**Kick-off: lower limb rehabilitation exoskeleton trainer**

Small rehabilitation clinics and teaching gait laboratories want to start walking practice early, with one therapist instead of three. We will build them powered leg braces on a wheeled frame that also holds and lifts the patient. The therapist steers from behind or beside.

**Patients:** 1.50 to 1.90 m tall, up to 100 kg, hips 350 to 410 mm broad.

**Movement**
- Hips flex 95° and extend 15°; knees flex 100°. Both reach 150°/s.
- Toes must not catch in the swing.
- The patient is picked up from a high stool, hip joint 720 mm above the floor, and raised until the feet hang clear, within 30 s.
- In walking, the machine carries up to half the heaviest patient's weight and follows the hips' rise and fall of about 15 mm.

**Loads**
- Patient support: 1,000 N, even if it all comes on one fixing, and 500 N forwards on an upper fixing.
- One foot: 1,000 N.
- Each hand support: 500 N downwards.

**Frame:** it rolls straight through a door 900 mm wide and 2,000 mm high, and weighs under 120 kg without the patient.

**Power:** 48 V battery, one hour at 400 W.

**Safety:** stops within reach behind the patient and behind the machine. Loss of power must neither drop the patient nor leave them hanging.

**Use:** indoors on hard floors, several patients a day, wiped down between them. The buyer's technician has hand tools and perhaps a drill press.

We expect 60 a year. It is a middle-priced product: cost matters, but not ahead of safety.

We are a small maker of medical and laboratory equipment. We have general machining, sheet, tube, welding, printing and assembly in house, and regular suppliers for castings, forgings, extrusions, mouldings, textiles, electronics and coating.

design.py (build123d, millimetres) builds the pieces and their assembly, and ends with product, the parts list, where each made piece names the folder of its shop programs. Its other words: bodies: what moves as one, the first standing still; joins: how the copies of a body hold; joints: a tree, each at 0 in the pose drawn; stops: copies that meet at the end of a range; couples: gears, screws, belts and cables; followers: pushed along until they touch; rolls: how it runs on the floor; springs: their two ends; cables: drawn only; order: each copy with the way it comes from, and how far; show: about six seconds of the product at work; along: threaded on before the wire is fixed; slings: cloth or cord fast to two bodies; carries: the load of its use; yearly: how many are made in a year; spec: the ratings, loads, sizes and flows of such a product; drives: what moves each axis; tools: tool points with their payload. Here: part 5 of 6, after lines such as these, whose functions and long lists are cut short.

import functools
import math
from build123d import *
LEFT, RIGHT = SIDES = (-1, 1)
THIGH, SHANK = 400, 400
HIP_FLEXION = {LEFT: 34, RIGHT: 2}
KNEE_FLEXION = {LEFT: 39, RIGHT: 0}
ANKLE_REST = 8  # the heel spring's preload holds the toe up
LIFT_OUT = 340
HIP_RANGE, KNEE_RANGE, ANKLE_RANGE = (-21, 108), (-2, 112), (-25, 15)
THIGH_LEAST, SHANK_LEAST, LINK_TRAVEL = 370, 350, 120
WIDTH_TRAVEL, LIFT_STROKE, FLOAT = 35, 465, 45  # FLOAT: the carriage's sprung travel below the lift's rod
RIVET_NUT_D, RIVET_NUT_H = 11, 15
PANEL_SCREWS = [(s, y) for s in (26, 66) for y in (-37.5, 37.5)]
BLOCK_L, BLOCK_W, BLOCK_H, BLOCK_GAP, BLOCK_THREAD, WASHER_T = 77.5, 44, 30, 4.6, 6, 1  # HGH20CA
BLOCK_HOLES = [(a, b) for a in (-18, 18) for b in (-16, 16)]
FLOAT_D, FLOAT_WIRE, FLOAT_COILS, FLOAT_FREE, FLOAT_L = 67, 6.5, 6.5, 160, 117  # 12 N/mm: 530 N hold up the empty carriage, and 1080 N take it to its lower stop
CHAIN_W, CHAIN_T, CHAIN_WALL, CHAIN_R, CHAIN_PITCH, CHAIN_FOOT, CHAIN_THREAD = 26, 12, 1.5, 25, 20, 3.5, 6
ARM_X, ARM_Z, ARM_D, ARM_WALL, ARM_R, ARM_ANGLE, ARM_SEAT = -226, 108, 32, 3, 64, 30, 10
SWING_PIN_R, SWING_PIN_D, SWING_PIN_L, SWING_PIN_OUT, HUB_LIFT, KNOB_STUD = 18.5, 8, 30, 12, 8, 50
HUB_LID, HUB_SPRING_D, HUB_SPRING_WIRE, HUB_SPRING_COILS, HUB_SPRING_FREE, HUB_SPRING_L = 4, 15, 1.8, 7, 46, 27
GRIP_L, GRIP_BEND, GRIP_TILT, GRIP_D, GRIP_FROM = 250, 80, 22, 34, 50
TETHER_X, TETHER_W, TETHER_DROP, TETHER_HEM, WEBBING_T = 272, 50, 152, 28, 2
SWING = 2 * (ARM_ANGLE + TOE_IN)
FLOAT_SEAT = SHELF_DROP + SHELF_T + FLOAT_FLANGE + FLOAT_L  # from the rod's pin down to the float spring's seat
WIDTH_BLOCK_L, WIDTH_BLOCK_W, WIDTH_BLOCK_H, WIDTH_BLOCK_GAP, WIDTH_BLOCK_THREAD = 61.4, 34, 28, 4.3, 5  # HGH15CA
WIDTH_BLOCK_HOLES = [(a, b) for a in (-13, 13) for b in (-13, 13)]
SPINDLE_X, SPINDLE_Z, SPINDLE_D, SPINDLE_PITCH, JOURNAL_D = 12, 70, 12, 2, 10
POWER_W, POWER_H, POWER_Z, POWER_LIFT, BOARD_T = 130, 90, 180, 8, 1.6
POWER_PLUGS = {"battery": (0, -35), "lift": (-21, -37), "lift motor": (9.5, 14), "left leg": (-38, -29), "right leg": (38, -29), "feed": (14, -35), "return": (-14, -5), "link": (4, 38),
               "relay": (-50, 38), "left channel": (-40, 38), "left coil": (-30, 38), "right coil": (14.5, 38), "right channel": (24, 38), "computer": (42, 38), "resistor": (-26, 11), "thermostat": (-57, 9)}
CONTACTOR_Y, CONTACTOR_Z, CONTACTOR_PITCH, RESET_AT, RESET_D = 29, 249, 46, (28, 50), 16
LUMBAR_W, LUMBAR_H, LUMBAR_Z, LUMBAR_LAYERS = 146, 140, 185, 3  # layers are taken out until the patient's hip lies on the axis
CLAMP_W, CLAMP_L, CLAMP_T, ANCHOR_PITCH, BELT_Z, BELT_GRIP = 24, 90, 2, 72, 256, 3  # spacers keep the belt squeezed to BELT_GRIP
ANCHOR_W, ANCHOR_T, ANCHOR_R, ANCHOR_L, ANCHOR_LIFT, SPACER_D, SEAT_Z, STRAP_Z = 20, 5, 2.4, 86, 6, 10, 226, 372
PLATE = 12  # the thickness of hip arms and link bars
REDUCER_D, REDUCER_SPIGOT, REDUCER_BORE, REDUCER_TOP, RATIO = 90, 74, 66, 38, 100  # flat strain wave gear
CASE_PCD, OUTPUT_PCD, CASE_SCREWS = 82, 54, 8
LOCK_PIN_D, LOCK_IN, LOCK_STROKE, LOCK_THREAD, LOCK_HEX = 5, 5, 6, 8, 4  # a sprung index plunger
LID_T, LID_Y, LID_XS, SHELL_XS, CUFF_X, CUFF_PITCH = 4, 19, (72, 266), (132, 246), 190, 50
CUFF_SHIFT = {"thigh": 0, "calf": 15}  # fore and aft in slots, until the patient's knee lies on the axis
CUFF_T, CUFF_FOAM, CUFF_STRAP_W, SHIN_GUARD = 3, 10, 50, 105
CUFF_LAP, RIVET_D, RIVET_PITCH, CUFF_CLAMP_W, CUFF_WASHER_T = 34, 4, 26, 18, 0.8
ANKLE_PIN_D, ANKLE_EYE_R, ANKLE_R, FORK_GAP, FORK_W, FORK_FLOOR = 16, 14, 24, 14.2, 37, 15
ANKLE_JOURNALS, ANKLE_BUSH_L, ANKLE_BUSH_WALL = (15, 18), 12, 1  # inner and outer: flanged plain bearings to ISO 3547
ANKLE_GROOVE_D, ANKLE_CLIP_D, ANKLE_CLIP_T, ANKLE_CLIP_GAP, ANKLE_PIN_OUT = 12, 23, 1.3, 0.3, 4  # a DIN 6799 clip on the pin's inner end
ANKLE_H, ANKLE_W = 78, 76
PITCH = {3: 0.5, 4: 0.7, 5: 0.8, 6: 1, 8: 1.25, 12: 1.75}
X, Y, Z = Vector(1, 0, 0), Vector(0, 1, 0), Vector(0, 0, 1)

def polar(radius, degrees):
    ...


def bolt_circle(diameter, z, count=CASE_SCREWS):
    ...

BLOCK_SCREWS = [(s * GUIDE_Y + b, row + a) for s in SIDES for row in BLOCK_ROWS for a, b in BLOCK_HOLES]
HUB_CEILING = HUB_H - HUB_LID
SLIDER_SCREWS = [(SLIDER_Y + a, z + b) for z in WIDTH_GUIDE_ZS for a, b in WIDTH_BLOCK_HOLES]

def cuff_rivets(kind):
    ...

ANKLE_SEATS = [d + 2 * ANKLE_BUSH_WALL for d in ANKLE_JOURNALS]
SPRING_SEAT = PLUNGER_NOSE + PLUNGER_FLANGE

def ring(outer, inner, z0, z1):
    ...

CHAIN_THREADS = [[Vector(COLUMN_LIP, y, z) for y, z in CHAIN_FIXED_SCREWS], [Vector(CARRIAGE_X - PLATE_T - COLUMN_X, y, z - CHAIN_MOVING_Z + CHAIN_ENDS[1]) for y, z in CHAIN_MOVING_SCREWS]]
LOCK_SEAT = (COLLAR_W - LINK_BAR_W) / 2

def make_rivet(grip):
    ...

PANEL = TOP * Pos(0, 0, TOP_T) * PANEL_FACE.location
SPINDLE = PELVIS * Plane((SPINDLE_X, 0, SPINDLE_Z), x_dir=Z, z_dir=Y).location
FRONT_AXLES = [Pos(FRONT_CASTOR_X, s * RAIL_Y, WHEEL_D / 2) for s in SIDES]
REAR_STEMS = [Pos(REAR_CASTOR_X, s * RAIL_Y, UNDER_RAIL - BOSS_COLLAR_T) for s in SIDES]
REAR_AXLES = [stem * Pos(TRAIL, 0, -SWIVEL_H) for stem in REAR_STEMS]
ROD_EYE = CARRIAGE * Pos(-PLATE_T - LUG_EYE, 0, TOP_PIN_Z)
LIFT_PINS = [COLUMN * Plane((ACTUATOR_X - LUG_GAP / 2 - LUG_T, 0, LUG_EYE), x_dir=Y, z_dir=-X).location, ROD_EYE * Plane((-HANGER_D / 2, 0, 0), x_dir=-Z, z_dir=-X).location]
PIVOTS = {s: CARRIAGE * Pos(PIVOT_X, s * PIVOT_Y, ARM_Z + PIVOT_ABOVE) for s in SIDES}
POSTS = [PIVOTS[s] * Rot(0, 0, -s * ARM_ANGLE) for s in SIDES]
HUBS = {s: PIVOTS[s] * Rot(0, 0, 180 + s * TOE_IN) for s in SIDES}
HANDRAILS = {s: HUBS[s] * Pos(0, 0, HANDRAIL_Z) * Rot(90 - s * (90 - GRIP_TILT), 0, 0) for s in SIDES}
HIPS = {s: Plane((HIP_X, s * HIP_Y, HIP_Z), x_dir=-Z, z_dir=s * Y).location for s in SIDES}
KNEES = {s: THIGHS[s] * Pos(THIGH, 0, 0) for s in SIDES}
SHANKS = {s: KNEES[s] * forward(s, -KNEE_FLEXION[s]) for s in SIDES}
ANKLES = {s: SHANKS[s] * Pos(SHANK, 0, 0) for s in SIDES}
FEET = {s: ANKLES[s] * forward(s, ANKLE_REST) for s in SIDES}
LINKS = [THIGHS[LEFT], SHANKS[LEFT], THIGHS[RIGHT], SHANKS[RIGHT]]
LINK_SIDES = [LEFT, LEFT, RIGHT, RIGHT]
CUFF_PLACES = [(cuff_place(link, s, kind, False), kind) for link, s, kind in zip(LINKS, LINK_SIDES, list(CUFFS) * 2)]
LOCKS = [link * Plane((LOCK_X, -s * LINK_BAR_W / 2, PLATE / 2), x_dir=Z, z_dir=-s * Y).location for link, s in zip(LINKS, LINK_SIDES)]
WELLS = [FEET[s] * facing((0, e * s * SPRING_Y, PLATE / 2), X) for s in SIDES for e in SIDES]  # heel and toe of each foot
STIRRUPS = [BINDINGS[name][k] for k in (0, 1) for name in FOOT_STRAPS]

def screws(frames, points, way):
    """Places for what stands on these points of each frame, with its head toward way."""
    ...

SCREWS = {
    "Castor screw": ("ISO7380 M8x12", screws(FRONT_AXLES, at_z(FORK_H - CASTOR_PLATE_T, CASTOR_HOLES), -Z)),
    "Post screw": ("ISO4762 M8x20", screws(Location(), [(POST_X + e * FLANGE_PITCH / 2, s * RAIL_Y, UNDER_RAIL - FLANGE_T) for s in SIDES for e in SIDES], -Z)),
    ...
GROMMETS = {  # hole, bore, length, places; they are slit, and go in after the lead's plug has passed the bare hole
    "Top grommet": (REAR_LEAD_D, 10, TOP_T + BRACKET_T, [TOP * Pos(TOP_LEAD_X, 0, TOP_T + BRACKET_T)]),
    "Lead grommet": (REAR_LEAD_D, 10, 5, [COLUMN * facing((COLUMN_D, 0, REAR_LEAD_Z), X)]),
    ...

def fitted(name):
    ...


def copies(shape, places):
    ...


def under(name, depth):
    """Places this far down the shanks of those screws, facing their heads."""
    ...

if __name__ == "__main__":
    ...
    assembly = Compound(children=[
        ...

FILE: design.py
        *copies(ring(10, 5.3, 0, WASHER_T), under("Block screw", WASHER_T)),  # Block washer
        *copies(ring(9, 4.3, 0, CUFF_WASHER_T), under("Calf screw", CUFF_WASHER_T)),  # Calf washer
        *copies(make_rivet(CLAMP_T + WEBBING_T + CUFF_T), [spot for place, kind in CUFF_PLACES for spot in screws(place * Pos(0, -CLAMP_T, 0), cuff_rivets(kind), -Y)]),  # Cuff rivet
        *fitted("Castor screw"),  # Castor screw
        *fitted("Post screw"),  # Post screw
        *fitted("Low bar screw"),  # Low bar screw
        *fitted("Column screw"),  # Column screw
        *fitted("Foot bolt"),  # Foot bolt
        *fitted("Guide screw"),  # Guide screw
        *fitted("Width guide screw"),  # Width guide screw
        *fitted("Block screw"),  # Block screw
        *fitted("Collar screw"),  # Collar screw
        *fitted("Handle bolt"),  # Handle bolt
        *fitted("Handle screw"),  # Handle screw
        *fitted("Chain foot screw"),  # Chain foot screw
        *fitted("Chain screw"),  # Chain screw
        *fitted("Guard screw"),  # Guard screw
        *fitted("Nose screw"),  # Nose screw
        *fitted("Sensor screw"),  # Sensor screw
        *fitted("Front screw"),  # Front screw
        *fitted("Cap screw"),  # Cap screw
        *fitted("Label screw"),  # Label screw
        *fitted("Bracket screw"),  # Bracket screw
        *fitted("Panel screw"),  # Panel screw
        *fitted("Side screw"),  # Side screw
        *fitted("Box screw"),  # Box screw
        *fitted("Strip screw"),  # Strip screw
        *fitted("Battery screw"),  # Battery screw
        *fitted("Box front screw"),  # Box front screw
        *fitted("Cover screw"),  # Cover screw
        *fitted("Lid screw"),  # Lid screw
        *fitted("Yoke bolt"),  # Yoke bolt
        *fitted("Dock bolt"),  # Dock bolt
        *fitted("End screw"),  # End screw
        *fitted("Slider screw"),  # Slider screw
        *fitted("Nut screw"),  # Nut screw
        *fitted("Handwheel screw"),  # Handwheel screw
        *fitted("Arm bolt"),  # Arm bolt
        *fitted("Arm cover screw"),  # Arm cover screw
        *fitted("Back bolt"),  # Back bolt
        *fitted("Tongue screw"),  # Tongue screw
        *fitted("Rib screw"),  # Rib screw
        *fitted("Rib bolt"),  # Rib bolt
        *fitted("Unit screw"),  # Unit screw
        *fitted("Board screw"),  # Board screw
        *fitted("Relay screw"),  # Relay screw
        *fitted("Resistor screw"),  # Resistor screw
        *fitted("Computer screw"),  # Computer screw
        *fitted("Harness screw"),  # Harness screw
        *fitted("Seat screw"),  # Seat screw
        *fitted("Case screw"),  # Case screw
        *fitted("Output screw"),  # Output screw
        *fitted("Joint cap screw"),  # Joint cap screw
        *fitted("Encoder screw"),  # Encoder screw
        *fitted("Servo screw"),  # Servo screw
        *fitted("Guide lid screw"),  # Guide lid screw
        *fitted("Shell screw"),  # Shell screw
        *fitted("Cuff screw"),  # Cuff screw
        *fitted("Calf screw"),  # Calf screw
        *fitted("Clamp screw"),  # Clamp screw
        *fitted("Ankle screw"),  # Ankle screw
        *fitted("Cradle screw"),  # Cradle screw
        *fitted("Stirrup screw"),  # Stirrup screw
        *fitted("Strap screw"),  # Strap screw
    ])

# ---------------------------------------------------------------- product

WHITE, BLACK, ANODISED, NYLON, CLOTH = "white paint", "black paint", "#24242a anodised", "black plastic", "black fabric"

MADE = {
    ("mild steel S235", WHITE): ["Cross member", "Side rail", "Rail cap", "Cross cap", "Castor pad", "Castor boss", "Foot sleeve", "Post flange", "Drop post", "Low bar", "Bar cap", "Grab handle", "Lug",
                                 "Loop handle", "Handset plate", "Carriage plate", "Blade", "Tie", "Nose plate", "Dock plate", "Float shelf"],
    ("structural steel S355", WHITE): ["Column foot", "Rail arm", "Rail post", "Rail hub", "Handrail"],
    ("stainless steel 304", "stainless steel"): ["Strap clamp", "Anchor bar", "Trunk guard"],
    ("stainless steel 304", BLACK): ["Cuff clamp"],
    ("stainless steel 303", "stainless steel"): ["Rotor shaft"],
    ("steel DC01", BLACK): ["Stirrup"],
    ("aluminium 6063-T6", WHITE): ["Column", "Centre bar"],
    ("aluminium 5052-H32", WHITE): ["Column front", "Label plate", "Panel bracket", "Box front", "Box back", "Left boom cover", "Right boom cover", "Boom lid", "Nose cover"],
    ("aluminium 6061-T6", WHITE): ["Column cap", "Dock yoke", "Pelvis beam", "End plate"],
    ("aluminium 6061-T6", ANODISED): ["Left slider", "Right slider", "Back plate", "Back rib", "Handle plug", "Guide lid", "Motor plate", "Motor can", "Ankle bracket", "Thigh cuff", "Calf cuff",
                                      "Left footplate", "Right footplate", "Float hanger", "Float collar"],
    ("aluminium 7075-T6", ANODISED): ["Hip arm", "Link sleeve", "Thigh bar", "Shank bar"],
    ("steel C45", "blackened steel"): ["Lift pin", "Ankle pin", "Ankle plunger"],
    ("spring steel", "blackened steel"): ["Heel spring", "Toe spring", "Hub spring", "Float spring"],
    ("acetal (POM)", NYLON): ["Float bush"],
    ("PC-ABS", "white plastic"): ["Link shell"],
    ("PA12", WHITE): ["Back shell", "Cable hook"],
    ("PA12", NYLON): ["Left arm cover", "Right arm cover", "Joint cap", "Foot cradle", "Lead guide"],
    ("ABS", NYLON): ["Shell floor"],
    ("acrylic", "#303038 plastic"): ["Length scale"],
    ("resin", "#4a5fd0 plastic"): ["Status lens"],
    ("foam", CLOTH): ["Back pad", "Lumbar pad", "Seat pad", "Thigh pad", "Calf pad"],
    ("foam", "black rubber"): ["Sole"],
    ("fabric", CLOTH): ["Waist belt", "Belt band", "Left binding", "Right binding", "Shoulder strap", "Shoulder tab", "Seat strap", "Tether", "Thigh strap", "Calf strap", "Shin strap", "Instep strap", "Toe strap"],
    ("FR4", "green"): ["Power board", "Encoder board"],
}


def thread(d, start, end, male=False, pitch=None):
    return {"male": male, "d": d, "pitch": pitch or PITCH[d], "from": list(Vector(start)), "to": list(Vector(end))}


def unit(name, finish, grams, material="steel", threads=()):
    return {"bought": name, "finish": finish, "material": material, "grams": grams, **({"threads": list(threads)} if threads else {})}


FRONT_CASTOR, REAR_CASTOR = "rigid castor 125 mm, plate holes 80 x 50, 120 kg", "twin wheel swivel castor 125 mm with brake, M12 stem, 120 kg"
ACTUATOR = f"linear actuator 24 V 8 A, 3 kN, stroke {LIFT_STROKE}, push only, self-locking, with safety nut, end switches, Hall sensor and a 6 mm hexagon for lowering by hand"
LEAD_SCREW = "lead screw Tr12x2 in C45, left and right hand, ends machined, with two bronze nuts"
REDUCER = "flat strain wave reducer 90 mm, 100:1, 47 N m, with crossed roller bearing and lip seal"
MOTOR = "frameless brushless motor 68 x 9, 48 V 220 W, with thermistor"
PLUNGER = "sprung index plunger M8 with knob, hardened pin 5, stroke 6"
CHAIN = "one-piece energy chain, a moulded band with film hinges, 23 x 9 inside, radius 25, with end brackets"
BOUGHT = {
    "Rivet nut": unit("rivet nut M8, flush head", "zinc steel", 5, threads=[thread(8, (0, 0, 0), (0, 0, -RIVET_NUT_H))]),
    "Front fork": unit(FRONT_CASTOR, "#23252e paint", 430), "Front wheel": unit(FRONT_CASTOR, "grey plastic", 160, "PA6"), "Front tyre": unit(FRONT_CASTOR, "#45452f plastic", 170, "polyurethane"),
    "Rear stem": unit(REAR_CASTOR, "zinc steel", 110, threads=[thread(12, (0, 0, 0), (0, 0, 16), True)]), "Rear swivel": unit(REAR_CASTOR, "#dcdcd4 plastic", 300, "PA6"),
    "Rear wheel": unit(REAR_CASTOR, "#dcdcd4 plastic", 300, "PA6"), "Rear tyre": unit(REAR_CASTOR, "#55504a plastic", 70, "polyurethane"),
    "Lift clip": {"bought": "DIN6799 9"}, "Ankle clip": {"bought": f"DIN6799 {ANKLE_GROOVE_D}"},
    "Actuator case": unit(ACTUATOR, "grey plastic", 2500, "aluminium"), "Actuator rod": unit(ACTUATOR, "stainless steel", 800),
    "Load pin": unit("load pin 12 mm, 5 kN, with strain gauge bridge and keeper flag", "stainless steel", 80, "stainless steel"),
    "Lowering plug": unit("blind grommet 14 mm", "#c0281e rubber", 1, "rubber"), "Lowering crank": unit("crank with 6 mm hexagon", "zinc steel", 45), "Crank magnet": {"bought": "MAGNET 20x4"},
    "Energy chain": unit(CHAIN, NYLON, 45, "PA6") | {"flexible": True},
    **{name: unit(CHAIN, NYLON, 5, "PA6", [thread(4, p, p - s * CHAIN_THREAD * X) for p in spots]) for name, s, spots in zip(("Chain foot", "Chain head"), SIDES, CHAIN_THREADS)},
    "Lift guide": unit("profile rail HGR20 x 840", "steel", 1860), "Width guide": unit("profile rail HGR15 x 300", "steel", 435),
    "Width block": unit("ball guide block HGH15CA", "steel", 180, threads=[thread(4, (a, b, WIDTH_BLOCK_H), (a, b, WIDTH_BLOCK_H - WIDTH_BLOCK_THREAD)) for a, b in WIDTH_BLOCK_HOLES]),
    "Guide block": unit("ball guide block HGH20CA", "steel", 300, threads=[thread(5, (a, b, BLOCK_H), (a, b, BLOCK_H - BLOCK_THREAD)) for a, b in BLOCK_HOLES]),
    "Touch panel": unit("touch panel computer 10 inch, 9 to 60 V 12 W", "#b8b8c0 plastic", 650, "aluminium", [thread(4, (x, y, 0), (x, y, 8)) for x, y in PANEL_SCREWS]),
    "Handset": unit("four-key actuator handset with magnet back and coiled lead", "#a8a8ac plastic", 150, "ABS"),
    "Stop button": unit("emergency stop button 22 mm, latching, 2 NC", "#c0281e plastic", 45, "PA6", [thread(22, (0, 0, 0), (0, 0, -14), True, 1)]),
    "Stop nut": unit("panel nut M22x1", NYLON, 3, "PA6", [thread(22, (0, 0, 0), (0, 0, 4), pitch=1)]),
    "Reset button": unit("push button 16 mm, 1 NO", "#2a4f9e plastic", 12, "PA6", [thread(RESET_D, (0, 0, 0), (0, 0, -12), True, 1)]),
    "Reset nut": unit("panel nut M16x1", NYLON, 2, "PA6", [thread(RESET_D, (0, 0, 0), (0, 0, 3), pitch=1)]),
    "Safety relay": unit("two-channel safety relay 12 V 2 W, with two separate outputs, monitored reset and feedback loop", "#d8b020 plastic", 200, "PA6"),
    "Contactor": unit("sealed DC contactor 100 V 50 A, coil 12 V 3 W, with mirror contact", NYLON, 140, "PA6"),
    "Rail sensor": unit("Hall switch 5 x 20, 5 to 24 V, with lead", "stainless steel", 3, "stainless steel"), "Rail magnet": {"bought": "MAGNET 5x2"},
    "Network coupler": unit("self-adhesive RJ45 coupler, with the lead's plug", "#a8a8ac plastic", 15, "ABS"),
    "Clinch nut": {"bought": "CLINCH M4"}, "Stirrup nut": {"bought": "CLINCH M5"}, "Box standoff": {"bought": "STANDOFF M4x48"},
    "Battery": unit("lithium battery pack 48 V 10 Ah, with outputs fused at 40 A and 2 A, protection, thermistor and switch input", "#2a4f9e plastic", 2300, "ABS"),
    "Lift controller": unit("actuator controller 24 V 8 A out, with separate 36 to 60 V inputs for motor stage and logic, CAN, and inputs for Hall sensor and load pin", "aluminium", 220, "aluminium"),
    "Main switch": {"bought": "SWITCH rocker"}, "Charging socket": {"bought": "JACK 5.5x2.1"},
    "Socket nut": unit("panel nut M8x1", "nickel", 1, "brass", [thread(8, (0, 0, 0), (0, 0, 2.5), pitch=1)]), "Low bar nut": {"bought": "ISO4032 M5"},
    "Dock pin": {"bought": "ISO2338 8x20"}, "Arm pin": {"bought": "ISO2338 6x24"}, "Pointer": {"bought": "ISO2338 6x40"},
    "Encoder rod": {"bought": "ISO2338 5x50", "finish": "stainless steel"}, "Swing pin": unit("hardened dowel ISO 8734 8x30", "steel", 12, "hardened steel"),
    "Block washer": {"bought": "ISO7089 M5"}, "Calf washer": {"bought": "ISO7089 M4"}, "Cuff rivet": {"bought": "RIVET 4x7"}, "Strap washer": unit("large washer ISO 7093 M5, 15 x 1.2", "blackened steel", 1.5),
    "Cable clamp": unit("two-screw strain relief clamp for 7 to 9 mm cable, 100 N", NYLON, 2, "PA6"), "Loom clip": unit("self-adhesive cable clip with tie, 9 to 14 mm", NYLON, 2.5, "PA6"),
    "Handle collar": unit("collar for 32 mm tube", "white plastic", 2, "PA6"), "Post cap": unit("self-adhesive cover cap 50 x 3", "white plastic", 6, "ABS"),
    "Dome stud": unit("self-adhesive stud 8 x 1.5", "stainless steel", 0.5, "stainless steel"),
    "Grip": unit("foam grip hose 34 x 28", "#3a3a42 rubber", 45, "foam"), "Tube plug": unit("ribbed rubber plug for 28 mm tube", "black rubber", 8, "rubber"),
    "Knob": unit("mushroom knob 60 mm, M8x50", "white plastic", 68, "PA6", [thread(8, (0, 0, 0), (0, 0, -KNOB_STUD), True)]),
    "Spindle bush": unit("flanged plain bearing 10 x 12 x 10", "bronze", 4, "sintered bronze"),
    **{name: unit(f"flanged plain bearing ISO 3547 {d} x {seat} x {ANKLE_BUSH_L}, steel-backed bronze with PTFE, 140 MPa", "steel", 6)
       for name, d, seat in zip(("Ankle bush", "Outer ankle bush"), ANKLE_JOURNALS, ANKLE_SEATS)},
    "Spindle": unit(LEAD_SCREW, "steel", 300), "Spindle nut": unit(LEAD_SCREW, "bronze", 35, "phosphor bronze"),
    "Handwheel": unit("spoked handwheel 80 mm, bore 10", NYLON, 70, "PA6-GF30", [thread(4, (JOURNAL_D / 2, 0, -5), (12, 0, -5))]),
    "Crush sleeve": unit("steel spacer 7 x 5.2 x 20", "zinc steel", 3),
    **{name: unit(f"slit cable grommet for a {hole} mm hole, bore {bore}, {length} long", "black rubber", 2, "rubber") for name, (hole, bore, length, _) in GROMMETS.items()},
    "Board spacer": unit("spacer 6 x 3.2 x 8", NYLON, 0.2, "PA6"), "Encoder spacer": unit("spacer 5 x 3.2 x 4", NYLON, 0.1, "PA6"),
    "Brake resistor": unit("aluminium-clad resistor 22 ohm 50 W, with a thermal switch that opens at 70 C", "gold", 45, "aluminium"),
    "Computer": unit("embedded computer 12 V 10 W with CAN, Ethernet, digital inputs and outputs, analogue input and tilt sensor", "aluminium", 220, "aluminium"),
    "Buckle": unit("side release buckle 50 mm", NYLON, 18, "acetal (POM)"), "Belt buckle": unit("adjusting side release buckle 50 mm with safety catch, 2.2 kN", NYLON, 26, "PA6"),
    "Belt spacer": unit(f"steel spacer {SPACER_D} x 5.3 x {BELT_GRIP}", "zinc steel", 1.3), "Anchor spacer": unit(f"steel spacer {SPACER_D} x 5.3 x {ANCHOR_LIFT}", "zinc steel", 2.7),
    "Shoulder buckle": unit("adjusting side release buckle 40 mm, 1.5 kN", NYLON, 16, "PA6"), "Seat buckle": unit("adjusting side release buckle 60 mm, 2.2 kN", NYLON, 30, "PA6"),
    "Strap ring": unit("strap loop 50 mm", NYLON, 5, "acetal (POM)"), "Ratchet": unit("ratchet buckle for a 20 mm ladder strap, with release lever", NYLON, 18, "PA6"),
    "Instep ladder": unit("toothed ladder strap 20 x 185", NYLON, 12, "TPU"), "Toe ladder": unit("toothed ladder strap 20 x 145", NYLON, 9, "TPU"),
    "Reducer ring": unit(REDUCER, "steel", 380), "Wave generator": unit(REDUCER, "steel", 90),
    "Reducer output": unit(REDUCER, "steel", 260, threads=[thread(5, p, p + 10 * Z) for p in bolt_circle(OUTPUT_PCD, PLATE)]),
    "Stator": unit(MOTOR, "copper", 185), "Rotor": unit(MOTOR, "steel", 50),
    "Outer ring": {"bought": "BEARING 6801"}, "Inner ring": {"bought": "BEARING 6801"},
    "Wave spring": unit("wave spring for a 21 mm bearing, 1.6 free, 25 N at 0.8", "steel", 0.3, "spring steel"),
    "Rotor magnet": unit("two-track magnetic code disc 30 x 10 x 2, 32 pole pairs", "#38383c plastic", 6), "Output magnet": unit("encoder magnet 5 x 2, diametral", "nickel", 0.3),
    "Servo drive": unit("servo drive 48 V (70 V most), 6 A, 14 A peak, CAN, two SPI encoder inputs", "#202830 plastic", 86, "aluminium"),
    "Port plug": unit("blind edge grommet 11 mm", "black rubber", 1, "rubber"), "Port grommet": unit("slit edge grommet 11 mm, bore 8", "black rubber", 1, "rubber"),
    "Lock screw": unit(PLUNGER, "blackened steel", 7, threads=[thread(LOCK_THREAD, (0, 0, LOCK_STROKE - LOCK_IN), (0, 0, LOCK_SEAT), True)]), "Lock pin": unit(PLUNGER, NYLON, 7),
    **{name: {"bought": "INSERT M3x4"} for name in ("Arm cover insert", "Shell insert")},
    # All screws are set with medium threadlocker; those of the reducers, guides and hip arms are class 10.9 or better.
    **{name: {"bought": standard} for name, (standard, _) in SCREWS.items()},
    **{name: {"bought": SCREWS[name][0], "finish": WHITE} for name in ("Box front screw", "Label screw", "Front screw", "Handle screw")},
}
SIDE_NAME = {LEFT: "left", RIGHT: "right"}
LINK_NAMES = [f"{SIDE_NAME[s]} {link}" for s in SIDES for link in ("thigh", "shank")]
JOINT_NAMES = [f"{SIDE_NAME[s]} {joint}" for s in SIDES for joint in ("hip", "knee")]
ABOVE = [f"{SIDE_NAME[s]} {link}" for s in SIDES for link in ("hip arm", "thigh bar")]
BARS = ["Thigh bar-1", "Shank bar-1", "Thigh bar-2", "Shank bar-2"]
CUFF_KINDS = [(kind, k) for k in (1, 2) for kind in ("Thigh", "Calf")]
FLOORS = [["Shell floor-1", "Lead guide-1"], ["Shell floor-2", "Shell floor-3"], ["Shell floor-4", "Lead guide-2"], ["Shell floor-5", "Shell floor-6"]]


def share(name, k, each=1):
    """The copies of a piece that belong to side or link k, counted from 0."""
    return [f"{name}-{k * each + i + 1}" for i in range(each)]


def every(name, count=None):
    return share(name, 0, count or len(SCREWS[name][1]))


def shares(k, **counts):
    return [copy for name, each in counts.items() for copy in share(name.replace("_", " "), k, each)]


def spot(frame, *point):
    return [round(v, 3) for v in (frame * Pos(*point)).position]


def aim(frame, way):
    return [round(v, 6) for v in (frame * Pos(Vector(way).normalized())).position - frame.position]


BODIES = {"frame": ["Cross member-1"], "lift rod": ["Lift clip-2", *shares(0, Actuator_rod=1, Lift_pin=1, Float_hanger=1, Float_collar=1, Collar_screw=2)]}
BODIES["carriage"] = [
    *shares(0, Carriage_plate=1, Blade=2, Trunk_guard=2, Tie=4, Nose_plate=1, Nose_cover=1, Dock_plate=1, Left_boom_cover=1, Right_boom_cover=1, Boom_lid=1, Dock_yoke=1, Dock_pin=2, Network_coupler=1,
            Rail_arm=1, Rail_post=2, Post_cap=2, Swing_pin=4, Rail_sensor=4, Sensor_grommet=1, Hub_spring=2, Guide_block=4, Block_washer=len(BLOCK_SCREWS), Float_shelf=1, Float_bush=1, Float_spring=1, Energy_chain=1, Chain_head=1, Trunk_grommet=2, Leg_grommet=2,
            Pelvis_beam=1, Width_guide=2, End_plate=2, Spindle_bush=2, Back_plate=1, Back_rib=2, Back_shell=1, Power_board=1, Board_spacer=4, Brake_resistor=1, Computer=1, Safety_relay=1, Contactor=2,
            Stop_button=1, Stop_nut=1, Reset_button=1, Reset_nut=1, Waist_belt=1, Belt_band=2, Left_binding=1, Right_binding=1, Back_pad=1, Lumbar_pad=LUMBAR_LAYERS, Shoulder_strap=2, Shoulder_tab=2, Shoulder_buckle=2, Seat_strap=2, Seat_pad=2, Seat_buckle=2,
            Belt_buckle=1, Strap_clamp=2, Belt_spacer=4, Anchor_bar=4, Anchor_spacer=8),
    "Loom clip-2",
    *[copy for name in ("Block screw", "Chain screw", "Guard screw", "Nose screw", "Sensor screw", "Cover screw", "Lid screw", "Yoke bolt", "Dock bolt", "Width guide screw", "End screw", "Back bolt", "Tongue screw",
                        "Rib screw", "Rib bolt", "Unit screw", "Board screw", "Relay screw", "Resistor screw", "Computer screw", "Harness screw", "Seat screw") for copy in every(name)]]
BODIES["spindle"] = ["Spindle-1", "Handwheel-1", "Handwheel screw-1"]
for k, side in enumerate(SIDE_NAME.values()):
    Side = side.capitalize()
    BODIES |= {
        f"{side} front wheel": shares(k, Front_wheel=1, Front_tyre=1),
        f"{side} swivel": share("Rear swivel", k),
        f"{side} rear wheel": shares(k, Rear_wheel=1, Rear_tyre=2),
        f"{side} knob": share("Knob", k),
        f"{side} handrail": shares(k, Rail_hub=1, Rail_magnet=1, Handrail=1, Grip=1, Tube_plug=1) + (["Tether-1", "Buckle-1"] if side == "left" else []),
        f"{side} hip arm": [f"{Side} slider-1", f"{Side} arm cover-1",
                            *shares(k, Hip_arm=1, Width_block=2, Spindle_nut=1, Nut_screw=1, Slider_screw=len(SLIDER_SCREWS), Arm_bolt=3, Arm_pin=2, Arm_cover_screw=3, Arm_cover_insert=3, Arm_grommet=1),
                            *shares(6 + k, Cable_clamp=1, Clamp_screw=2)],
        f"{side} thigh bar": [BARS[2 * k], *share("Pointer", 2 * k)],
        f"{side} shank bar": [BARS[2 * k + 1], *share("Pointer", 2 * k + 1), *shares(k, Ankle_pin=1, Ankle_clip=1)],
        f"{side} foot": [f"{Side} footplate-1", *shares(k, Ankle_bracket=1, Ankle_bush=1, Outer_ankle_bush=1, Heel_spring=1, Toe_spring=1, Sole=1, Foot_cradle=1, Instep_strap=1, Toe_strap=1,
                                                       Instep_ladder=1, Toe_ladder=1, Ratchet=2, Stirrup=2, Stirrup_nut=4, Stirrup_screw=4, Ankle_screw=4, Cradle_screw=4, Strap_screw=4, Strap_washer=4)],
        f"{side} heel plunger": share("Ankle plunger", 2 * k),
        f"{side} toe plunger": share("Ankle plunger", 2 * k + 1)}
for k, (link, joint, (kind, n)) in enumerate(zip(LINK_NAMES, JOINT_NAMES, CUFF_KINDS)):
    cuff = [f"{kind} {piece}-{n}" for piece in ("cuff", "pad", "strap")] + shares(k, Cuff_clamp=1, Strap_ring=1, Cuff_rivet=2)
    BODIES[link] = FLOORS[k] + shares(
        k, Link_sleeve=1, Guide_lid=1, Reducer_ring=1, Motor_plate=1, Motor_can=1, Stator=1, Outer_ring=2, Wave_spring=1, Encoder_spacer=2, Encoder_board=1, Servo_drive=1, Link_shell=1, Shell_insert=4, Length_scale=1,
        Status_lens=1, Port_plug=1, Port_grommet=1, Lock_screw=1, Cable_clamp=1, Clamp_screw=2, Case_screw=CASE_SCREWS, Encoder_screw=2, Servo_screw=2, Guide_lid_screw=4, Shell_screw=4)
    if kind == "Thigh":
        BODIES[link] += cuff + shares(n - 1, Cuff_screw=4, Dome_stud=1) + shares(3 + n, Cable_clamp=1, Clamp_screw=2, Strap_ring=1)
    else:
        BODIES[link] += shares(n - 1, Calf_screw=4, Calf_washer=4)
        BODIES[f"{link} cuff"] = [*cuff, f"Shin strap-{n}"]
    BODIES[f"{link} lock"] = share("Lock pin", k)
    BODIES[f"{joint} rotor"] = shares(k, Rotor_shaft=1, Rotor=1, Wave_generator=1, Inner_ring=2, Rotor_magnet=1)
    BODIES[ABOVE[k]] += shares(k, Reducer_output=1, Encoder_rod=1, Output_magnet=1, Joint_cap=1, Joint_cap_screw=2, Output_screw=CASE_SCREWS)


def joined(how, host, *others):
    return [[other, host, how] for other in others]


JOINS = [
    *joined("weld", "Cross member-1", *every("Side rail", 2), *every("Cross cap", 2), *every("Foot sleeve", 4)),
    *joined("weld", "Low bar-1", *every("Drop post", 2), *every("Bar cap", 2), *every("Grab handle", 2)),
    *joined("weld", "Column foot-1", *share("Lug", 0, 2)),
    *joined("weld", "Carriage plate-1", *every("Blade", 2), "Float shelf-1"),
    *joined("weld", "Rail arm-1", *every("Rail post", 2)),
    *joined("press", "Box back-1", *every("Clinch nut", 6), *every("Box standoff", 2)),
    *joined("press", "Dock yoke-1", *every("Dock pin", 2)),
    *joined("press", "Column front-1", *every("Clinch nut", 8)[6:]),
    *joined("crimp", "Column-1", *share("Rivet nut", 1, 4)),
    *joined("glue", "Column-1", "Loom clip-1", "Crank magnet-1", *every("Handle collar", 4)),
    *joined("magnet", "Crank magnet-1", "Lowering crank-1"),
    *joined("snap", "Load pin-1", "Lift clip-1"),
    *joined("snap", "Lift pin-1", "Lift clip-2"),
    *joined("glue", "Blade-1", "Loom clip-2"),
    *joined("snap", "Energy chain-1", "Chain foot-1", "Chain head-1"),
    *joined("glue", "Dock yoke-1", "Network coupler-1"),
    *joined("press", "Back shell-1", "Trunk grommet-2", *every("Leg grommet", 2)),
    *joined("press", "Top grommet-1", "Panel bracket-1", "Column cap-1"),
    *joined("press", "Column-1", "Lead grommet-1", "Lowering plug-1"),
    *joined("press", "Nose cover-1", "Trunk grommet-1"),
    *joined("press", "Box back-1", "Box grommet-1"),
    *joined("press", "Rail arm-1", "Sensor grommet-1"),
    *joined("snap", "Box back-1", "Main switch-1"),
    *joined("magnet", "Handset plate-1", "Handset-1"),
    *joined("tie", "Grip-1", "Tether-1"),  # it is wound round the grip and closed on itself by hook and loop tape
    *joined("sew", "Tether-1", "Buckle-1"),
    *joined("sew", "Waist belt-1", *shares(0, Belt_buckle=1, Belt_band=2, Left_binding=1, Right_binding=1, Shoulder_tab=2)),
    *joined("glue", "Waist belt-1", "Back pad-1"),  # by hook and loop tape, so that the pad comes off
    *([pad, behind, "glue"] for pad, behind in zip(every("Lumbar pad", LUMBAR_LAYERS), ["Back pad-1", *every("Lumbar pad", LUMBAR_LAYERS)])),  # likewise
]
for k, Side in enumerate(("Left", "Right")):
    n = k + 1
    JOINS += [
        *joined("weld", f"Side rail-{n}", *shares(k, Rail_cap=2, Castor_pad=1, Castor_boss=1)),
        *joined("crimp", f"Side rail-{n}", *share("Rivet nut", k, 2)),
        *joined("weld", f"Drop post-{n}", f"Post flange-{n}", f"Rail cap-{4 + n}"),
        *joined("weld", f"Blade-{n}", *every("Tie", 4), "Nose plate-1", "Dock plate-1", "Rail arm-1"),
        *joined("weld", f"Handrail-{n}", f"Rail hub-{n}"),
        *joined("glue", f"Handrail-{n}", f"Grip-{n}"),
        *joined("press", f"Handrail-{n}", f"Tube plug-{n}"),
        *joined("glue", f"Rail post-{n}", *share("Swing pin", k, 2)),  # driven in with retaining compound, since m6 in H7 alone may be loose
        *joined("glue", f"Rail hub-{n}", f"Rail magnet-{n}"),
        *joined("glue", f"Rail post-{n}", f"Post cap-{n}"),
        *joined("glue", f"Link shell-{2 * n - 1}", f"Dome stud-{n}"),
        *joined("sew", f"Thigh strap-{n}", f"Strap ring-{4 + n}"),
        *joined("sew", f"Shoulder buckle-{n}", f"Shoulder strap-{n}", f"Shoulder tab-{n}"),
        *joined("sew", f"Seat buckle-{n}", f"Seat strap-{n}", f"Shoulder tab-{n}"),  # so the webbing is unbroken from one anchor bar to the other
        *joined("glue", f"Seat strap-{n}", f"Seat pad-{n}"),  # by hook and loop tape
        *joined("glue", f"Calf pad-{n}", f"Shin strap-{n}"),  # by hook and loop tape
        *joined("press", f"Ankle bracket-{n}", f"Ankle bush-{n}", f"Outer ankle bush-{n}"),
        *joined("press", f"End plate-{n}", f"Spindle bush-{n}"),
        *joined("press", f"{Side} slider-1", *share("Arm pin", k, 2)),
        *joined("press", f"{Side} arm cover-1", *share("Arm cover insert", k, 3)),
        *joined("press", f"Hip arm-{n}", f"Arm grommet-{n}"),
        *joined("press", f"Shank bar-{n}", f"Ankle pin-{n}"),
        *joined("snap", f"Ankle pin-{n}", f"Ankle clip-{n}"),
        *joined("sew", f"Instep strap-{n}", f"Ratchet-{2 * n - 1}"),
        *joined("sew", f"Toe strap-{n}", f"Ratchet-{2 * n}"),
        *joined("glue", f"{Side} footplate-1", f"Sole-{n}"),
    ]
for k, (kind, leg) in enumerate(CUFF_KINDS):
    n = k + 1
    JOINS += [
        *joined("glue", f"Motor can-{n}", f"Stator-{n}", f"Outer ring-{2 * n}"),
        *joined("glue", f"Rotor shaft-{n}", f"Rotor-{n}", f"Rotor magnet-{n}", f"Wave generator-{n}"),
        *joined("press", f"Rotor shaft-{n}", *share("Inner ring", k, 2)),
        *joined("glue", f"Reducer output-{n}", f"Encoder rod-{n}"),
        *joined("glue", f"Encoder rod-{n}", f"Output magnet-{n}"),
        *joined("press", BARS[k], f"Pointer-{n}"),
        *joined("press", f"Link shell-{n}", *share("Shell insert", k, 4)),
        *joined("glue", f"Link shell-{n}", f"Length scale-{n}", f"Status lens-{n}"),
        *joined("glue", f"Link sleeve-{n}", *FLOORS[k]),
        *joined("glue", f"{kind} cuff-{leg}", f"{kind} pad-{leg}"),  # by hook and loop tape
        *joined("sew", f"{kind} strap-{leg}", f"Strap ring-{n}"),
        *joined("press", f"Stirrup-{n}", *share("Stirrup nut", k, 2)),
    ]


def joint(name, kind, on, moves, frame, way, span=None, **words):
    return {"name": name, "type": kind, "on": on, "moves": moves, "at": spot(frame), "axis": aim(frame, way), **({"range": span} if span else {}), **words}


def around(span, value):
    return [end - value for end in span]


def rails(knob=None, lift=None, swing=None, sides=SIDES):
    """The values of the handrails' joints: the knob is undone, the hub lifted off its pins, and the rail swung outward."""
    moves = lambda s: (("knob", knob), ("handrail.slide", lift), ("handrail.turn", swing and -s * swing))
    return {f"{SIDE_NAME[s]} {name}": value for s in sides for name, value in moves(s) if value is not None}


TURNS, KNOB_UNDONE = 360 * WIDTH_TRAVEL / SPINDLE_PITCH, 360 * HUB_LIFT / PITCH[8]
JOINTS = [joint("lift", "slide", "frame", "lift rod", ROD_EYE, Z, around((0, LIFT_STROKE), LIFT_OUT)),
          joint("float", "slide", "lift rod", "carriage", ROD_EYE, Z, (-FLOAT, 0), holds_by="load"),  # the patient's weight moves it
          joint("handwheel", "hinge", "carriage", "spindle", SPINDLE, Z, (-TURNS, TURNS))]
STOPS_MET = [{"joint": "float", "at": 0, "between": ["Float shelf-1", "Float collar-1"]}, {"joint": "float", "at": -FLOAT, "between": ["Float bush-1", "Float hanger-1"]}]
SPRINGS = [{"copy": "Float spring-1", "from": ["lift rod", spot(ROD_EYE, 0, 0, -FLOAT_SEAT)], "to": ["carriage", spot(ROD_EYE, 0, 0, FLOAT_L - FLOAT_SEAT)]}]
COUPLES, FOLLOWERS = [], []
for k, (s, side) in enumerate(SIDE_NAME.items()):
    n, slider = k + 1, f"{side.capitalize()} slider-1"
    ankle, shift = around(ANKLE_RANGE, ANKLE_REST), [e * CUFF_SHIFT["calf"] for e in SIDES]
    JOINTS += [
        joint(f"{side} front wheel", "hinge", "frame", f"{side} front wheel", FRONT_AXLES[k], Y),
        joint(f"{side} swivel", "hinge", "frame", f"{side} swivel", REAR_STEMS[k], Z),
        joint(f"{side} rear wheel", "hinge", f"{side} swivel", f"{side} rear wheel", REAR_AXLES[k], Y),
        joint(f"{side} knob", "screw", "carriage", f"{side} knob", PIVOTS[s], Z, (0, 360 * KNOB_STUD / PITCH[8]), pitch=PITCH[8], comes_out=True, holds_by=[f"Knob-{n}", f"Rail hub-{n}"]),
        joint(f"{side} handrail", "turn-slide", "carriage", f"{side} handrail", PIVOTS[s], Z, {"slide": (0, HUB_LIFT), "turn": sorted((0, -s * SWING))},
              after=rails(KNOB_UNDONE, HUB_LIFT, sides=[s]), holds_by=[f"Swing pin-{2 * n}", f"Rail hub-{n}"]),
        joint(f"{side} width", "slide", "carriage", f"{side} hip arm", HIPS[s], Z, (-WIDTH_TRAVEL, WIDTH_TRAVEL)),
        joint(f"{side} hip", "hinge", f"{side} hip arm", f"{side} thigh", HIPS[s], s * Z, around(HIP_RANGE, HIP_FLEXION[s]),
              after=rails(KNOB_UNDONE, HUB_LIFT, SWING, [s]) | {f"{side} knee": -KNEE_FLEXION[s]}),  # full flexion needs the rail swung out, full extension a straight knee
        joint(f"{side} knee", "hinge", f"{side} thigh bar", f"{side} shank", KNEES[s], -s * Z, around(KNEE_RANGE, KNEE_FLEXION[s])),
        joint(f"{side} ankle", "hinge", f"{side} shank bar", f"{side} foot", ANKLES[s], s * Z, ankle),
        joint(f"{side} cuff", "slide", f"{side} shank", f"{side} shank cuff", SHANKS[s] * Pos(CUFF_X, 0, 0), Y, shift, holds_by=[f"Calf washer-{4 * n}", f"Calf cuff-{n}"]),
    ]
    STOPS_MET += [*({"joint": f"{side} handrail.turn", "at": at, "between": [f"Rail hub-{n}", f"Swing pin-{2 * n}"]} for at in (0, -s * SWING)),
                  {"joint": f"{side} handrail.slide", "at": HUB_LIFT, "between": [f"Rail hub-{n}", f"Knob-{n}"]},
                  {"joint": f"{side} width", "at": -WIDTH_TRAVEL, "between": [slider, "Back plate-1"]},
                  {"joint": f"{side} width", "at": WIDTH_TRAVEL, "between": [slider, f"End plate-{n}"]},
                  *({"joint": f"{side} cuff", "at": at, "between": [f"Calf cuff-{n}", f"Calf screw-{4 * n - i}"]} for i, at in enumerate(shift)),
                  *({"joint": f"{side} ankle", "at": at, "between": [f"Ankle bracket-{n}", f"Shank bar-{n}"]} for at in ankle)]
    COUPLES.append({"follows": f"{side} width", "drive": "handwheel", "ratio": SPINDLE_PITCH / 360, "between": [f"Spindle nut-{n}", "Spindle-1"], "unit": True, "left": s == RIGHT})
    SPRINGS.append({"copy": f"Hub spring-{n}", "from": ["carriage", spot(POSTS[k], 0, 0, HUB_CEILING - HUB_SPRING_L)], "to": [f"{side} handrail", spot(POSTS[k], 0, 0, HUB_CEILING)]})
    for i, end in enumerate(("heel", "toe"), 2 * k):
        plunger = f"{side} {end} plunger"
        JOINTS.append(joint(plunger, "slide", f"{side} foot", plunger, WELLS[i], Z, (0, FORK_FLOOR)))
        FOLLOWERS.append({"joint": plunger, "between": [f"Ankle plunger-{i + 1}", f"Shank bar-{n}"], "toward": -1})
        STOPS_MET.append({"joint": plunger, "at": 0, "between": [f"Ankle plunger-{i + 1}", f"Ankle bracket-{n}"]})
        SPRINGS.append({"copy": f"{end.capitalize()} spring-{n}", "from": [f"{side} foot", spot(WELLS[i], 0, 0, ANKLE_H)], "to": [plunger, spot(WELLS[i], 0, 0, SPRING_SEAT)]})
for k, (link, name, set_out) in enumerate(zip(LINK_NAMES, JOINT_NAMES, (THIGH - THIGH_LEAST, SHANK - SHANK_LEAST) * 2)):
    n, travel = k + 1, around((0, LINK_TRAVEL), set_out)
    JOINTS += [joint(f"{link} lock", "slide", link, f"{link} lock", LOCKS[k], Z, (0, LOCK_STROKE), holds_by=[f"Lock screw-{n}", f"Lock pin-{n}"]),
               joint(f"{link} length", "slide", link, f"{link} bar", LINKS[k], X, travel, holds_by=[f"Lock pin-{n}", BARS[k]], after={f"{link} lock": LOCK_STROKE, "lift": LIFT_STROKE - LIFT_OUT}),
               joint(f"{name} rotor", "hinge", link, f"{name} rotor", LINKS[k], Z)]
    STOPS_MET += [{"joint": f"{link} length", "at": at, "between": [f"Pointer-{n}", f"Link sleeve-{n}"]} for at in travel]
    COUPLES.append({"follows": f"{name} rotor", "drive": name, "ratio": RATIO * LINK_SIDES[k] * (-1) ** k, "between": [f"Wave generator-{n}", f"Reducer output-{n}"], "unit": True})


def put(names, way=None, travel=60, frame=Location(), **words):
    step = {"put": [names] if isinstance(names, str) else names, **words}
    return step | {"from": aim(frame, way), "travel": travel} if way else step


def group(name, steps, way, travel=60, frame=Location()):
    return [{"group": name, "steps": steps}, put(f"@{name}", way, travel, frame)]


def drive_in(name, k=0, each=None, piece=None, clear=5):
    """A step for each direction in which those screws go in; with piece, for that piece on the same axes."""
    standard, places = SCREWS[name]
    each, ways = each or len(places), {}
    for copy, place in zip(share(piece or name, k, each), places[k * each:]):
        ways.setdefault(tuple(aim(place, Z)), []).append(copy)
    return [put(names, way, int(standard.split("x")[1]) + clear) for way, names in ways.items()]


def both(name, way, travel=60, each=1):
    """Left and right copies, from opposite sides; way is that of the right one."""
    return [put(share(name, k, each), (way.X, s * way.Y, way.Z), travel) for k, s in enumerate(SIDES)]


def link_steps(k):
    n, link, (kind, leg), s = k + 1, LINKS[k], CUFF_KINDS[k], LINK_SIDES[k]
    bearings = [[f"Outer ring-{i}", f"Inner ring-{i}"] for i in (2 * n - 1, 2 * n)]
    on = lambda names, way=Z, travel=80: put(names, way, travel, link)
    bar = [put(BARS[k]), on(f"Pointer-{n}")]
    shell = [put(f"Link shell-{n}"), on(share("Shell insert", k, 4), -Z, 20), on(shares(k, Port_plug=1, Port_grommet=1), -Z, 30), on(f"Length scale-{n}"), on(f"Status lens-{n}")]
    cuff = [put(f"{kind} cuff-{leg}"), put(f"{kind} strap-{leg}", in_place="tied"), on(f"Cuff clamp-{n}", Z, 15), on(share("Cuff rivet", k, 2), Z, 15),
            put(f"Strap ring-{n}", -X, 20, CUFF_PLACES[k][0])]  # strap and pad stay open until a patient is in them
    if kind == "Thigh":
        clamps, cuff_screws = [k, 3 + leg], drive_in("Cuff screw", leg - 1, 4)
        shell.append(on(f"Dome stud-{leg}"))
        cuff.append(put(f"Strap ring-{4 + leg}", X, 20, CUFF_PLACES[k][0]))
    else:
        clamps, cuff_screws = [k], drive_in("Calf screw", leg - 1, 4, "Calf washer") + drive_in("Calf screw", leg - 1, 4)
    return [
        put(f"Link sleeve-{n}"), on(FLOORS[k]), on(shares(k, Reducer_ring=1, Reducer_output=1, Wave_generator=1)), on(f"Encoder rod-{n}"),
        on(f"Motor plate-{n}"), on(f"Wave spring-{n}"),
        *group(f"rotor {n}", [put(f"Rotor shaft-{n}"), on(f"Rotor-{n}"), on(bearings[0], -Z), on(bearings[1])], Z, 80, link),  # the bearings are pressed on by their inner rings, and slide into their seats
        *group(f"motor can {n}", [put(f"Motor can-{n}"), on(f"Stator-{n}", -Z)], Z, 80, link),
        *drive_in("Case screw", k, CASE_SCREWS), on(f"Rotor magnet-{n}"), on(f"Output magnet-{n}"), on(share("Encoder spacer", k, 2)), on(f"Encoder board-{n}"),
        *drive_in("Encoder screw", k, 2), on(f"Servo drive-{n}"), *drive_in("Servo screw", k, 2),
        *[step for i in clamps for step in (on(f"Cable clamp-{i + 1}"), *drive_in("Clamp screw", i, 2))],
        *group(f"bar {n}", bar, -Z, 80, link), on(f"Guide lid-{n}", -Z), *drive_in("Guide lid screw", k, 4), on(shares(k, Lock_screw=1, Lock_pin=1), -s * Y, 40),
        *group(f"shell {n}", shell, Z, 90, link), *drive_in("Shell screw", k, 4),
        *group(f"cuff {n}", cuff, -Z, 80, link), *cuff_screws, put(f"{kind} pad-{leg}", in_place="opened"), *[put(f"Shin strap-{leg}", in_place="tied")] * (kind == "Calf"),
    ]


def leg_steps(k):
    s, n, Side = SIDES[k], k + 1, ("Left", "Right")[k]
    foot = FEET[s]
    tread = [put(f"{Side} footplate-1"), put(f"Foot cradle-{n}", -X, 40, foot), *drive_in("Cradle screw", k, 4)]
    for i, name in enumerate(("Instep", "Toe"), 2 * k):
        nuts = [put(nut, -e * Z, 10, STIRRUPS[i]) for nut, e in zip(share("Stirrup nut", i, 2), SIDES)]
        tread += [*group(f"stirrup {i + 1}", [put(f"Stirrup-{i + 1}"), *nuts], X, 50, STIRRUPS[i]), *drive_in("Stirrup screw", i, 2),
                  put(f"{name} strap-{n}", -Z, 100, STIRRUPS[i]), put(f"Ratchet-{i + 1}", -X, 20, STIRRUPS[i]), put(f"{name} ladder-{n}", in_place="threaded"),
                  *drive_in("Strap screw", i, 2, "Strap washer"), *drive_in("Strap screw", i, 2)]
    bushes = [put(f"{name}-{n}", path=[[v * length for v in aim(foot, way)] for way, length in ((e * Z, ANKLE_BUSH_L - 0.5), (-X, 60))]) for name, e in (("Ankle bush", 1), ("Outer ankle bush", -1))]
    shank = [*link_steps(2 * k + 1), *group(f"ankle {n}", [put(f"Ankle bracket-{n}"), *bushes], X, 80, foot), put(f"Ankle pin-{n}", Z, 50, foot), put(f"Ankle clip-{n}", -X, 20, ANKLES[s]),
             put(share("Ankle plunger", k, 2), X, 90, foot), put(shares(k, Heel_spring=1, Toe_spring=1), X, 90, foot), *group(f"tread {n}", tread, X, 100, foot), *drive_in("Ankle screw", k, 4),
             put(f"Sole-{n}", X, 40, foot)]
    return [*link_steps(2 * k), *group(f"shank {n}", shank, s * Y, 240), *drive_in("Output screw", 2 * k + 1, CASE_SCREWS), put(f"Joint cap-{2 * n}", -s * Y, 20),
            *drive_in("Joint cap screw", 2 * k + 1, 2)]


BASE_STEPS = [
    put("Cross member-1"), put(every("Foot sleeve", 4), -Z, 100), put(every("Side rail", 2), Z), put(every("Castor pad", 2) + every("Castor boss", 2), -Z),
    put(["Rail cap-1", "Rail cap-3"], -X), put(["Rail cap-2", "Rail cap-4"], X), *both("Cross cap", Y), put(every("Rivet nut", 4), -Z),
    *group("low frame", [put("Low bar-1"), put(every("Bar cap", 2), -X), put(every("Grab handle", 2), Z), *both("Drop post", Y), put(every("Post flange", 2), Z), put(share("Rail cap", 2, 2), -Z)], -Z),
    *drive_in("Post screw"),
    *[put(shares(k, Front_fork=1, Front_wheel=1, Front_tyre=1), -Z) for k in (0, 1)], *drive_in("Castor screw"),
    *[put(shares(k, Rear_stem=1, Rear_swivel=1, Rear_wheel=1, Rear_tyre=2), -Z) for k in (0, 1)],
]
COLUMN_STEPS = [
    put("Column-1"), put(every("Lift guide", 2), -X, 150), *drive_in("Guide screw", clear=130),
    *group("foot", [put("Column foot-1"), put(share("Lug", 0, 2), Z)], -Z, 80), *drive_in("Column screw"), put("Loom clip-1", Y, 20),
]

CARRIAGE_STEPS = [
    put("Carriage plate-1"), put("Float shelf-1", -X), put(every("Blade", 2), -X), put(every("Tie", 3), -Z), put("Tie-4", Z), put("Nose plate-1", -X), put("Dock plate-1", Z),
    *group("rail arm", [put("Rail arm-1"), *both("Rail post", -polar(1, -ARM_ANGLE))], Z), put(every("Post cap", 2), -Z, 10), put(every("Swing pin", 4), Z), put(every("Rail sensor", 4), Z), *drive_in("Sensor screw"),
    put("Sensor grommet-1", -Z, 10),
    put(every("Guide block", 4), X), *drive_in("Block screw", piece="Block washer"), *drive_in("Block screw"), put("Loom clip-2", Y, 20),
    *both("Trunk guard", Y, 10), *drive_in("Guard screw"), put(shares(0, Chain_foot=1, Energy_chain=1, Chain_head=1), -Y), *drive_in("Chain screw"),
    *[put(f"Float {piece}-1", -Z, FLOAT_SEAT + 30) for piece in ("bush", "spring", "hanger")], put("Float collar-1", Z), *drive_in("Collar screw"),  # a press holds the spring meanwhile
]
BOX_STEPS = [
    put("Box back-1"), put(every("Clinch nut", 6), X), put(every("Box standoff", 2), X), put(["Main switch-1", "Charging socket-1"], X), put("Socket nut-1", -X),
]
PELVIS_STEPS = [
    put("Pelvis beam-1"), put(every("Width guide", 2), -X), *drive_in("Width guide screw", clear=55), *both("Width block", Y, 130, 2),
    *group("sliders", [put(["Spindle-1", *every("Spindle nut", 2)]), put("Left slider-1", -Y, 230), put("Right slider-1", Y, 130), *drive_in("Nut screw"), *both("Arm pin", Y, each=2)], -X, 80),
    *drive_in("Slider screw", clear=40),
    *[step for k, s in enumerate(SIDES) for step in group(f"end {k + 1}", [put(f"End plate-{k + 1}"), put(f"Spindle bush-{k + 1}", -s * Y)], s * Y, 130)], *drive_in("End screw"),
    put("Handwheel-1", -Y), *drive_in("Handwheel screw"),
    put("Brake resistor-1", Z), *drive_in("Resistor screw"), put(every("Back rib", 2), Z), *drive_in("Rib bolt"), put("Back plate-1", -X), *drive_in("Back bolt"), *drive_in("Tongue screw"), *drive_in("Rib screw"),
    put(every("Board spacer", 4), X), put("Power board-1", X), *drive_in("Board screw"), put(shares(0, Safety_relay=1, Contactor=2), X), *drive_in("Relay screw"),
    put("Computer-1", X), *drive_in("Computer screw"),
    *group("back shell", [put("Back shell-1"), put(["Stop button-1", "Reset button-1"], Z), put(["Stop nut-1", "Reset nut-1"], -Z, 40), put("Trunk grommet-2", X, 20), *both("Leg grommet", Y, 20)], X, 80),
    *drive_in("Unit screw"),
]
ORDER = [
    *BASE_STEPS, *group("column", COLUMN_STEPS, Z), *drive_in("Foot bolt"),
    put(["Actuator case-1", "Actuator rod-1"], Z, 1200), put("Load pin-1", -X, 100), put("Lift clip-1", -X, 20, LIFT_PINS[0]), put("Stop button-2", X), put("Stop nut-2", -X, 150),
    *group("carriage", CARRIAGE_STEPS, Z, 560), put("Lift pin-1", -X, 100), put("Lift clip-2", -X, 20, LIFT_PINS[1]), *drive_in("Chain foot screw"),
    *[put(share("Rivet nut", 2 + k, 2), s * Y) for k, s in enumerate(SIDES)], *both("Handle plug", Y, each=2), *drive_in("Handle bolt", clear=40), *both("Handle collar", Y, each=2), *both("Loop handle", Y), *drive_in("Handle screw"),
    *group("column front", [put("Column front-1"), put(["Centre bar-1", *every("Clinch nut", 8)[6:]], X), *drive_in("Front screw", 0, 3)], Z, 1200), put(every("Front screw")[3:], -X, 15),
    put("Column cap-1", Z), *drive_in("Cap screw"), put("Label plate-1", -X), *drive_in("Label screw"),
    *group("panel", [put("Panel bracket-1"), put("Touch panel-1", Z, 40, PANEL), *drive_in("Panel screw")], X, 100), *drive_in("Bracket screw"),
    put("Top grommet-1", Z, 12), put(["Lead grommet-1", "Lowering plug-1", "Crank magnet-1"], X, 20), put("Lowering crank-1", X, 20),
    put("Nose cover-1", -X), *drive_in("Nose screw"), put("Trunk grommet-1", -X, 20),
    put(["Cable hook-1", "Handset plate-1"], -Y), *drive_in("Side screw"), put("Handset-1", -Y),
    *group("box", BOX_STEPS, -X, 120), *drive_in("Box screw"), *drive_in("Strip screw"), put("Box grommet-1", -X, 20), put(["Battery-1", "Lift controller-1"], -X, 100), *drive_in("Battery screw"),
    put("Box front-1", Z, 340), *drive_in("Box front screw"), *drive_in("Low bar screw", piece="Crush sleeve"), *drive_in("Low bar screw"), put(every("Low bar nut", 4), X, 20),
    put("Boom lid-1", Z), *drive_in("Lid screw"), put("Dock yoke-1", -X), *drive_in("Yoke bolt", clear=15), put(every("Dock pin", 2), Z), put("Network coupler-1", -X, 20),
    *group("pelvis", PELVIS_STEPS, Z), *drive_in("Dock bolt", clear=150), put(["Left boom cover-1", "Right boom cover-1"], -Z, 180), *drive_in("Cover screw"),
]
for k, (s, Side) in enumerate(zip(SIDES, ("Left", "Right"))):
    n = k + 1
    cover = [put(f"{Side} arm cover-1"), *drive_in("Arm cover screw", k, 3, "Arm cover insert"), put(f"Hip arm-{n}", -s * Y), *drive_in("Arm cover screw", k, 3), put(f"Arm grommet-{n}", -s * Y, 20),
             put(f"Cable clamp-{7 + k}", s * Y), *drive_in("Clamp screw", 6 + k, 2)]
    rail = [put(f"Rail hub-{n}"), put(f"Handrail-{n}", X, 40, HUBS[s]), put(f"Rail magnet-{n}", -Z, 10), put(f"Grip-{n}", along=f"Handrail-{n}"), put(f"Tube plug-{n}", polar(1, GRIP_BEND), 30, HANDRAILS[s])]
    ORDER += [*group(f"hip arm {n}", cover, s * Y, 30), *drive_in("Arm bolt", k, 3),
              *group(f"leg {n}", leg_steps(k), s * Y, 60), *drive_in("Output screw", 2 * k, CASE_SCREWS), put(f"Joint cap-{2 * n - 1}", -s * Y, 20), *drive_in("Joint cap screw", 2 * k, 2),
              put(f"Hub spring-{n}", Z), *group(f"handrail {n}", rail, Z, 90), put(f"Knob-{n}", Z)]
ORDER += [
    *group("belt", [put("Waist belt-1"), put(every("Belt band", 2), -X), put("Left binding-1", -Y), put("Right binding-1", Y), put(every("Shoulder tab", 2), Z)], Z, 500), put(every("Belt spacer", 4) + every("Anchor spacer", 8), -X, 20),
    put(every("Strap clamp", 2), -X, 20), *drive_in("Harness screw"), put(every("Anchor bar", 4), -X, 20),
    put(shares(0, Shoulder_strap=2, Seat_strap=2), in_place="threaded"), *drive_in("Seat screw"), put(every("Seat pad", 2), Z, 20), put("Back pad-1", in_place="threaded"),  # the soft pad is folded and pushed in under the shoulder straps
    put("Tether-1", in_place="tied"), put("Buckle-1", -Z, 30), put(shares(0, Belt_buckle=1, Seat_buckle=2, Shoulder_buckle=2), -X, 30),
    *[put(pad, -X, 30) for pad in every("Lumbar pad", LUMBAR_LAYERS)],
]


def run(body, frame, *points):
    """Points (x, y, z, and the way on from there) of a cable on one body."""
    return [[body, spot(frame, *p[:3]), aim(frame, p[3:])] for p in points]


def cable(d, finish, *runs):
    return {"d": d, "finish": finish, "through": [point for some in runs for point in some]}


def beside(points, across, a, b):
    """The points of one lead in a loom: a along across and b square to it, carried round the bends without twist."""
    moved, last = [], Vector(points[0][3:]).normalized()
    for p in points:
        way = Vector(p[3:]).normalized()
        across, last = across - (last + way) * (across.dot(way) / (1 + last.dot(way))), way
        moved.append((*(Vector(p[:3]) + across * a + way.cross(across) * b), *p[3:]))
    return moved


def socket(name, sense=1, aside=0):
    """The point of a lead at one of the power board's plugs; sense is 1 where it leaves."""
    y, z = POWER_PLUGS[name]
    return POWER_LIFT + BOARD_T, y + aside, POWER_Z + z, sense, 0, 0


# Supply rails
#   48 V (54.6 V full): Battery, with fuses and protection inside, Main switch on its switch input, and Charging socket; 2 A to Touch panel and the logic of Lift controller, 40 A by two 4 mm2 leads to Power board J1.
#   48 V drive rail: from J8 through the right and then the left Contactor to J9. From there by a 20 A fuse to each of J2 (left leg) and J3 (right leg), XT60 plugs of 30 A; a leg takes 18 A at peak, and each
#     hip's Servo drive passes the rail on to the knee's. By a 7.5 A fuse to J15 and the trunk's fifth lead, the only feed of the motor stage of Lift controller, which takes 4.5 A
#     and returns it to the minus of Battery by a 1.5 mm2 lead of its own.
#   Precharge: Computer closes the right Contactor and sees that the rail stays dead (J5.6), so that a stuck K1 is found. K1 then charges the rail from the link between the Contactors (J14) through a 22 ohm PTC.
#     The left Contactor closes only if the rail is up within 1 s; either way K1 opens again.
#   Braking: from 58 V down to 56.8 V, J6 feeds Brake resistor through a 3 A fuse. Its thermal switch (J18) lies in the supply of Safety relay, so that a chopper that stays on drops both Contactors.
#   24 V, 8 A: Lift controller to the actuator.   12 V, 2 A: Power board converter to Computer (J5), Safety relay (J4) and the coils (J7, J10).   5 V, 100 mA: each Servo drive to its Encoder board.
# Stop circuit
#   The two contacts of both Stop buttons lie in series in the two channels of Safety relay. Each of its outputs has its own lead and plug, with no permanent 12 V in it: J16 feeds the coil of the right Contactor,
#   J17 those of the left one and of K1. Either Contactor takes the power off all five drives, and the lift's screw then holds.
#   The relay comes on again only by Reset button, and only if both mirror contacts have closed. Computer can drop each Contactor too. Without power, Lowering crank winds the patient down.
# Inputs
#   Each Stator and its thermistor: its Servo drive, by the motor lead. Rotor and output angle: Encoder board, by the encoder lead. Each Rail sensor: Computer, which flexes a hip past 60 degrees only
#   while that rail is locked open. Handset, Load pin, and the actuator's Hall sensor and end switches: Lift controller. CAN joins it (J13) and the drives (J11, J12) to Computer, which moves the lift with the legs
#   in standing up, sets the share of weight by how far the lift loads Float spring, and stops it when the pin's load falls to the carriage's own weight. In walking the lift stands, and the float gives the rise
#   and fall. The actuator only pushes, so it cannot press a foot on the floor.
RUBBER, GREY, WORLD = "black rubber", "#a8a8ac plastic", Location()
COIL_R, COIL_PITCH, COIL_TURNS = 12, 6, 26
COIL = [(x + 756, y - 97, 1052 - COIL_PITCH * k / 4, -y, x, -COIL_PITCH / math.tau) for k in range(4 * COIL_TURNS + 1) for x, y, _ in [polar(COIL_R, 90 * k)]]
UP, DOWN = (0, 0, 1), (0, 0, -1)
# The loom from the left blade, through the nose and round the right of the cantilever, into the back unit
NOSE_WAY = [(400, 10, 896, -1, 0, 0), (350, 10, 896, -1, 0, 0), (312, 50, 885, 0, 1, 0), (360, 100, 910, 1, 0.2, 0.6), (425, 85, 1010, 0.1, -0.4, 1)]
UNIT_WAY = [(432, 24, 1106, 0, -0.5, 1), (396, 0, 1138, -1, 0, 0), (388, 0, 1138, -1, 0, 0)]
TRUNK_STARTS = [  # plus and minus from the battery, CAN from the lift controller, the two channels of the rear stop button, and the lift motor's feed
    [(650, -9, 295, *UP), (650, -9, 325, *UP), (674, -7, 351, 1, 0, 0)],
    [(656, -7, 295, *UP), (656, -7, 324, *UP), (674, -2.5, 347, 1, 0, 0)],
    [(636, 94, 352, 0, -1, 0), (636, 30, 355, 0, -1, 0), (673, -6.5, 357, 1, 0, 0)],
    [(779, -9, 1266, 0, -0.6, -1), (782, -18, 1240, 0.3, -0.2, -1), (800, -21, 1190, *DOWN), (800, -22, 450, 0, -0.2, -1), (775, -46, 390, -1, -0.3, -0.6), (730, -56, 378, -1, -0.2, 0.3)],
    [(642, 94, 338, 0, -1, 0), (642, 30, 341, 0, -1, 0.1), (673, -8.5, 353.5, 1, 0, 0)]]
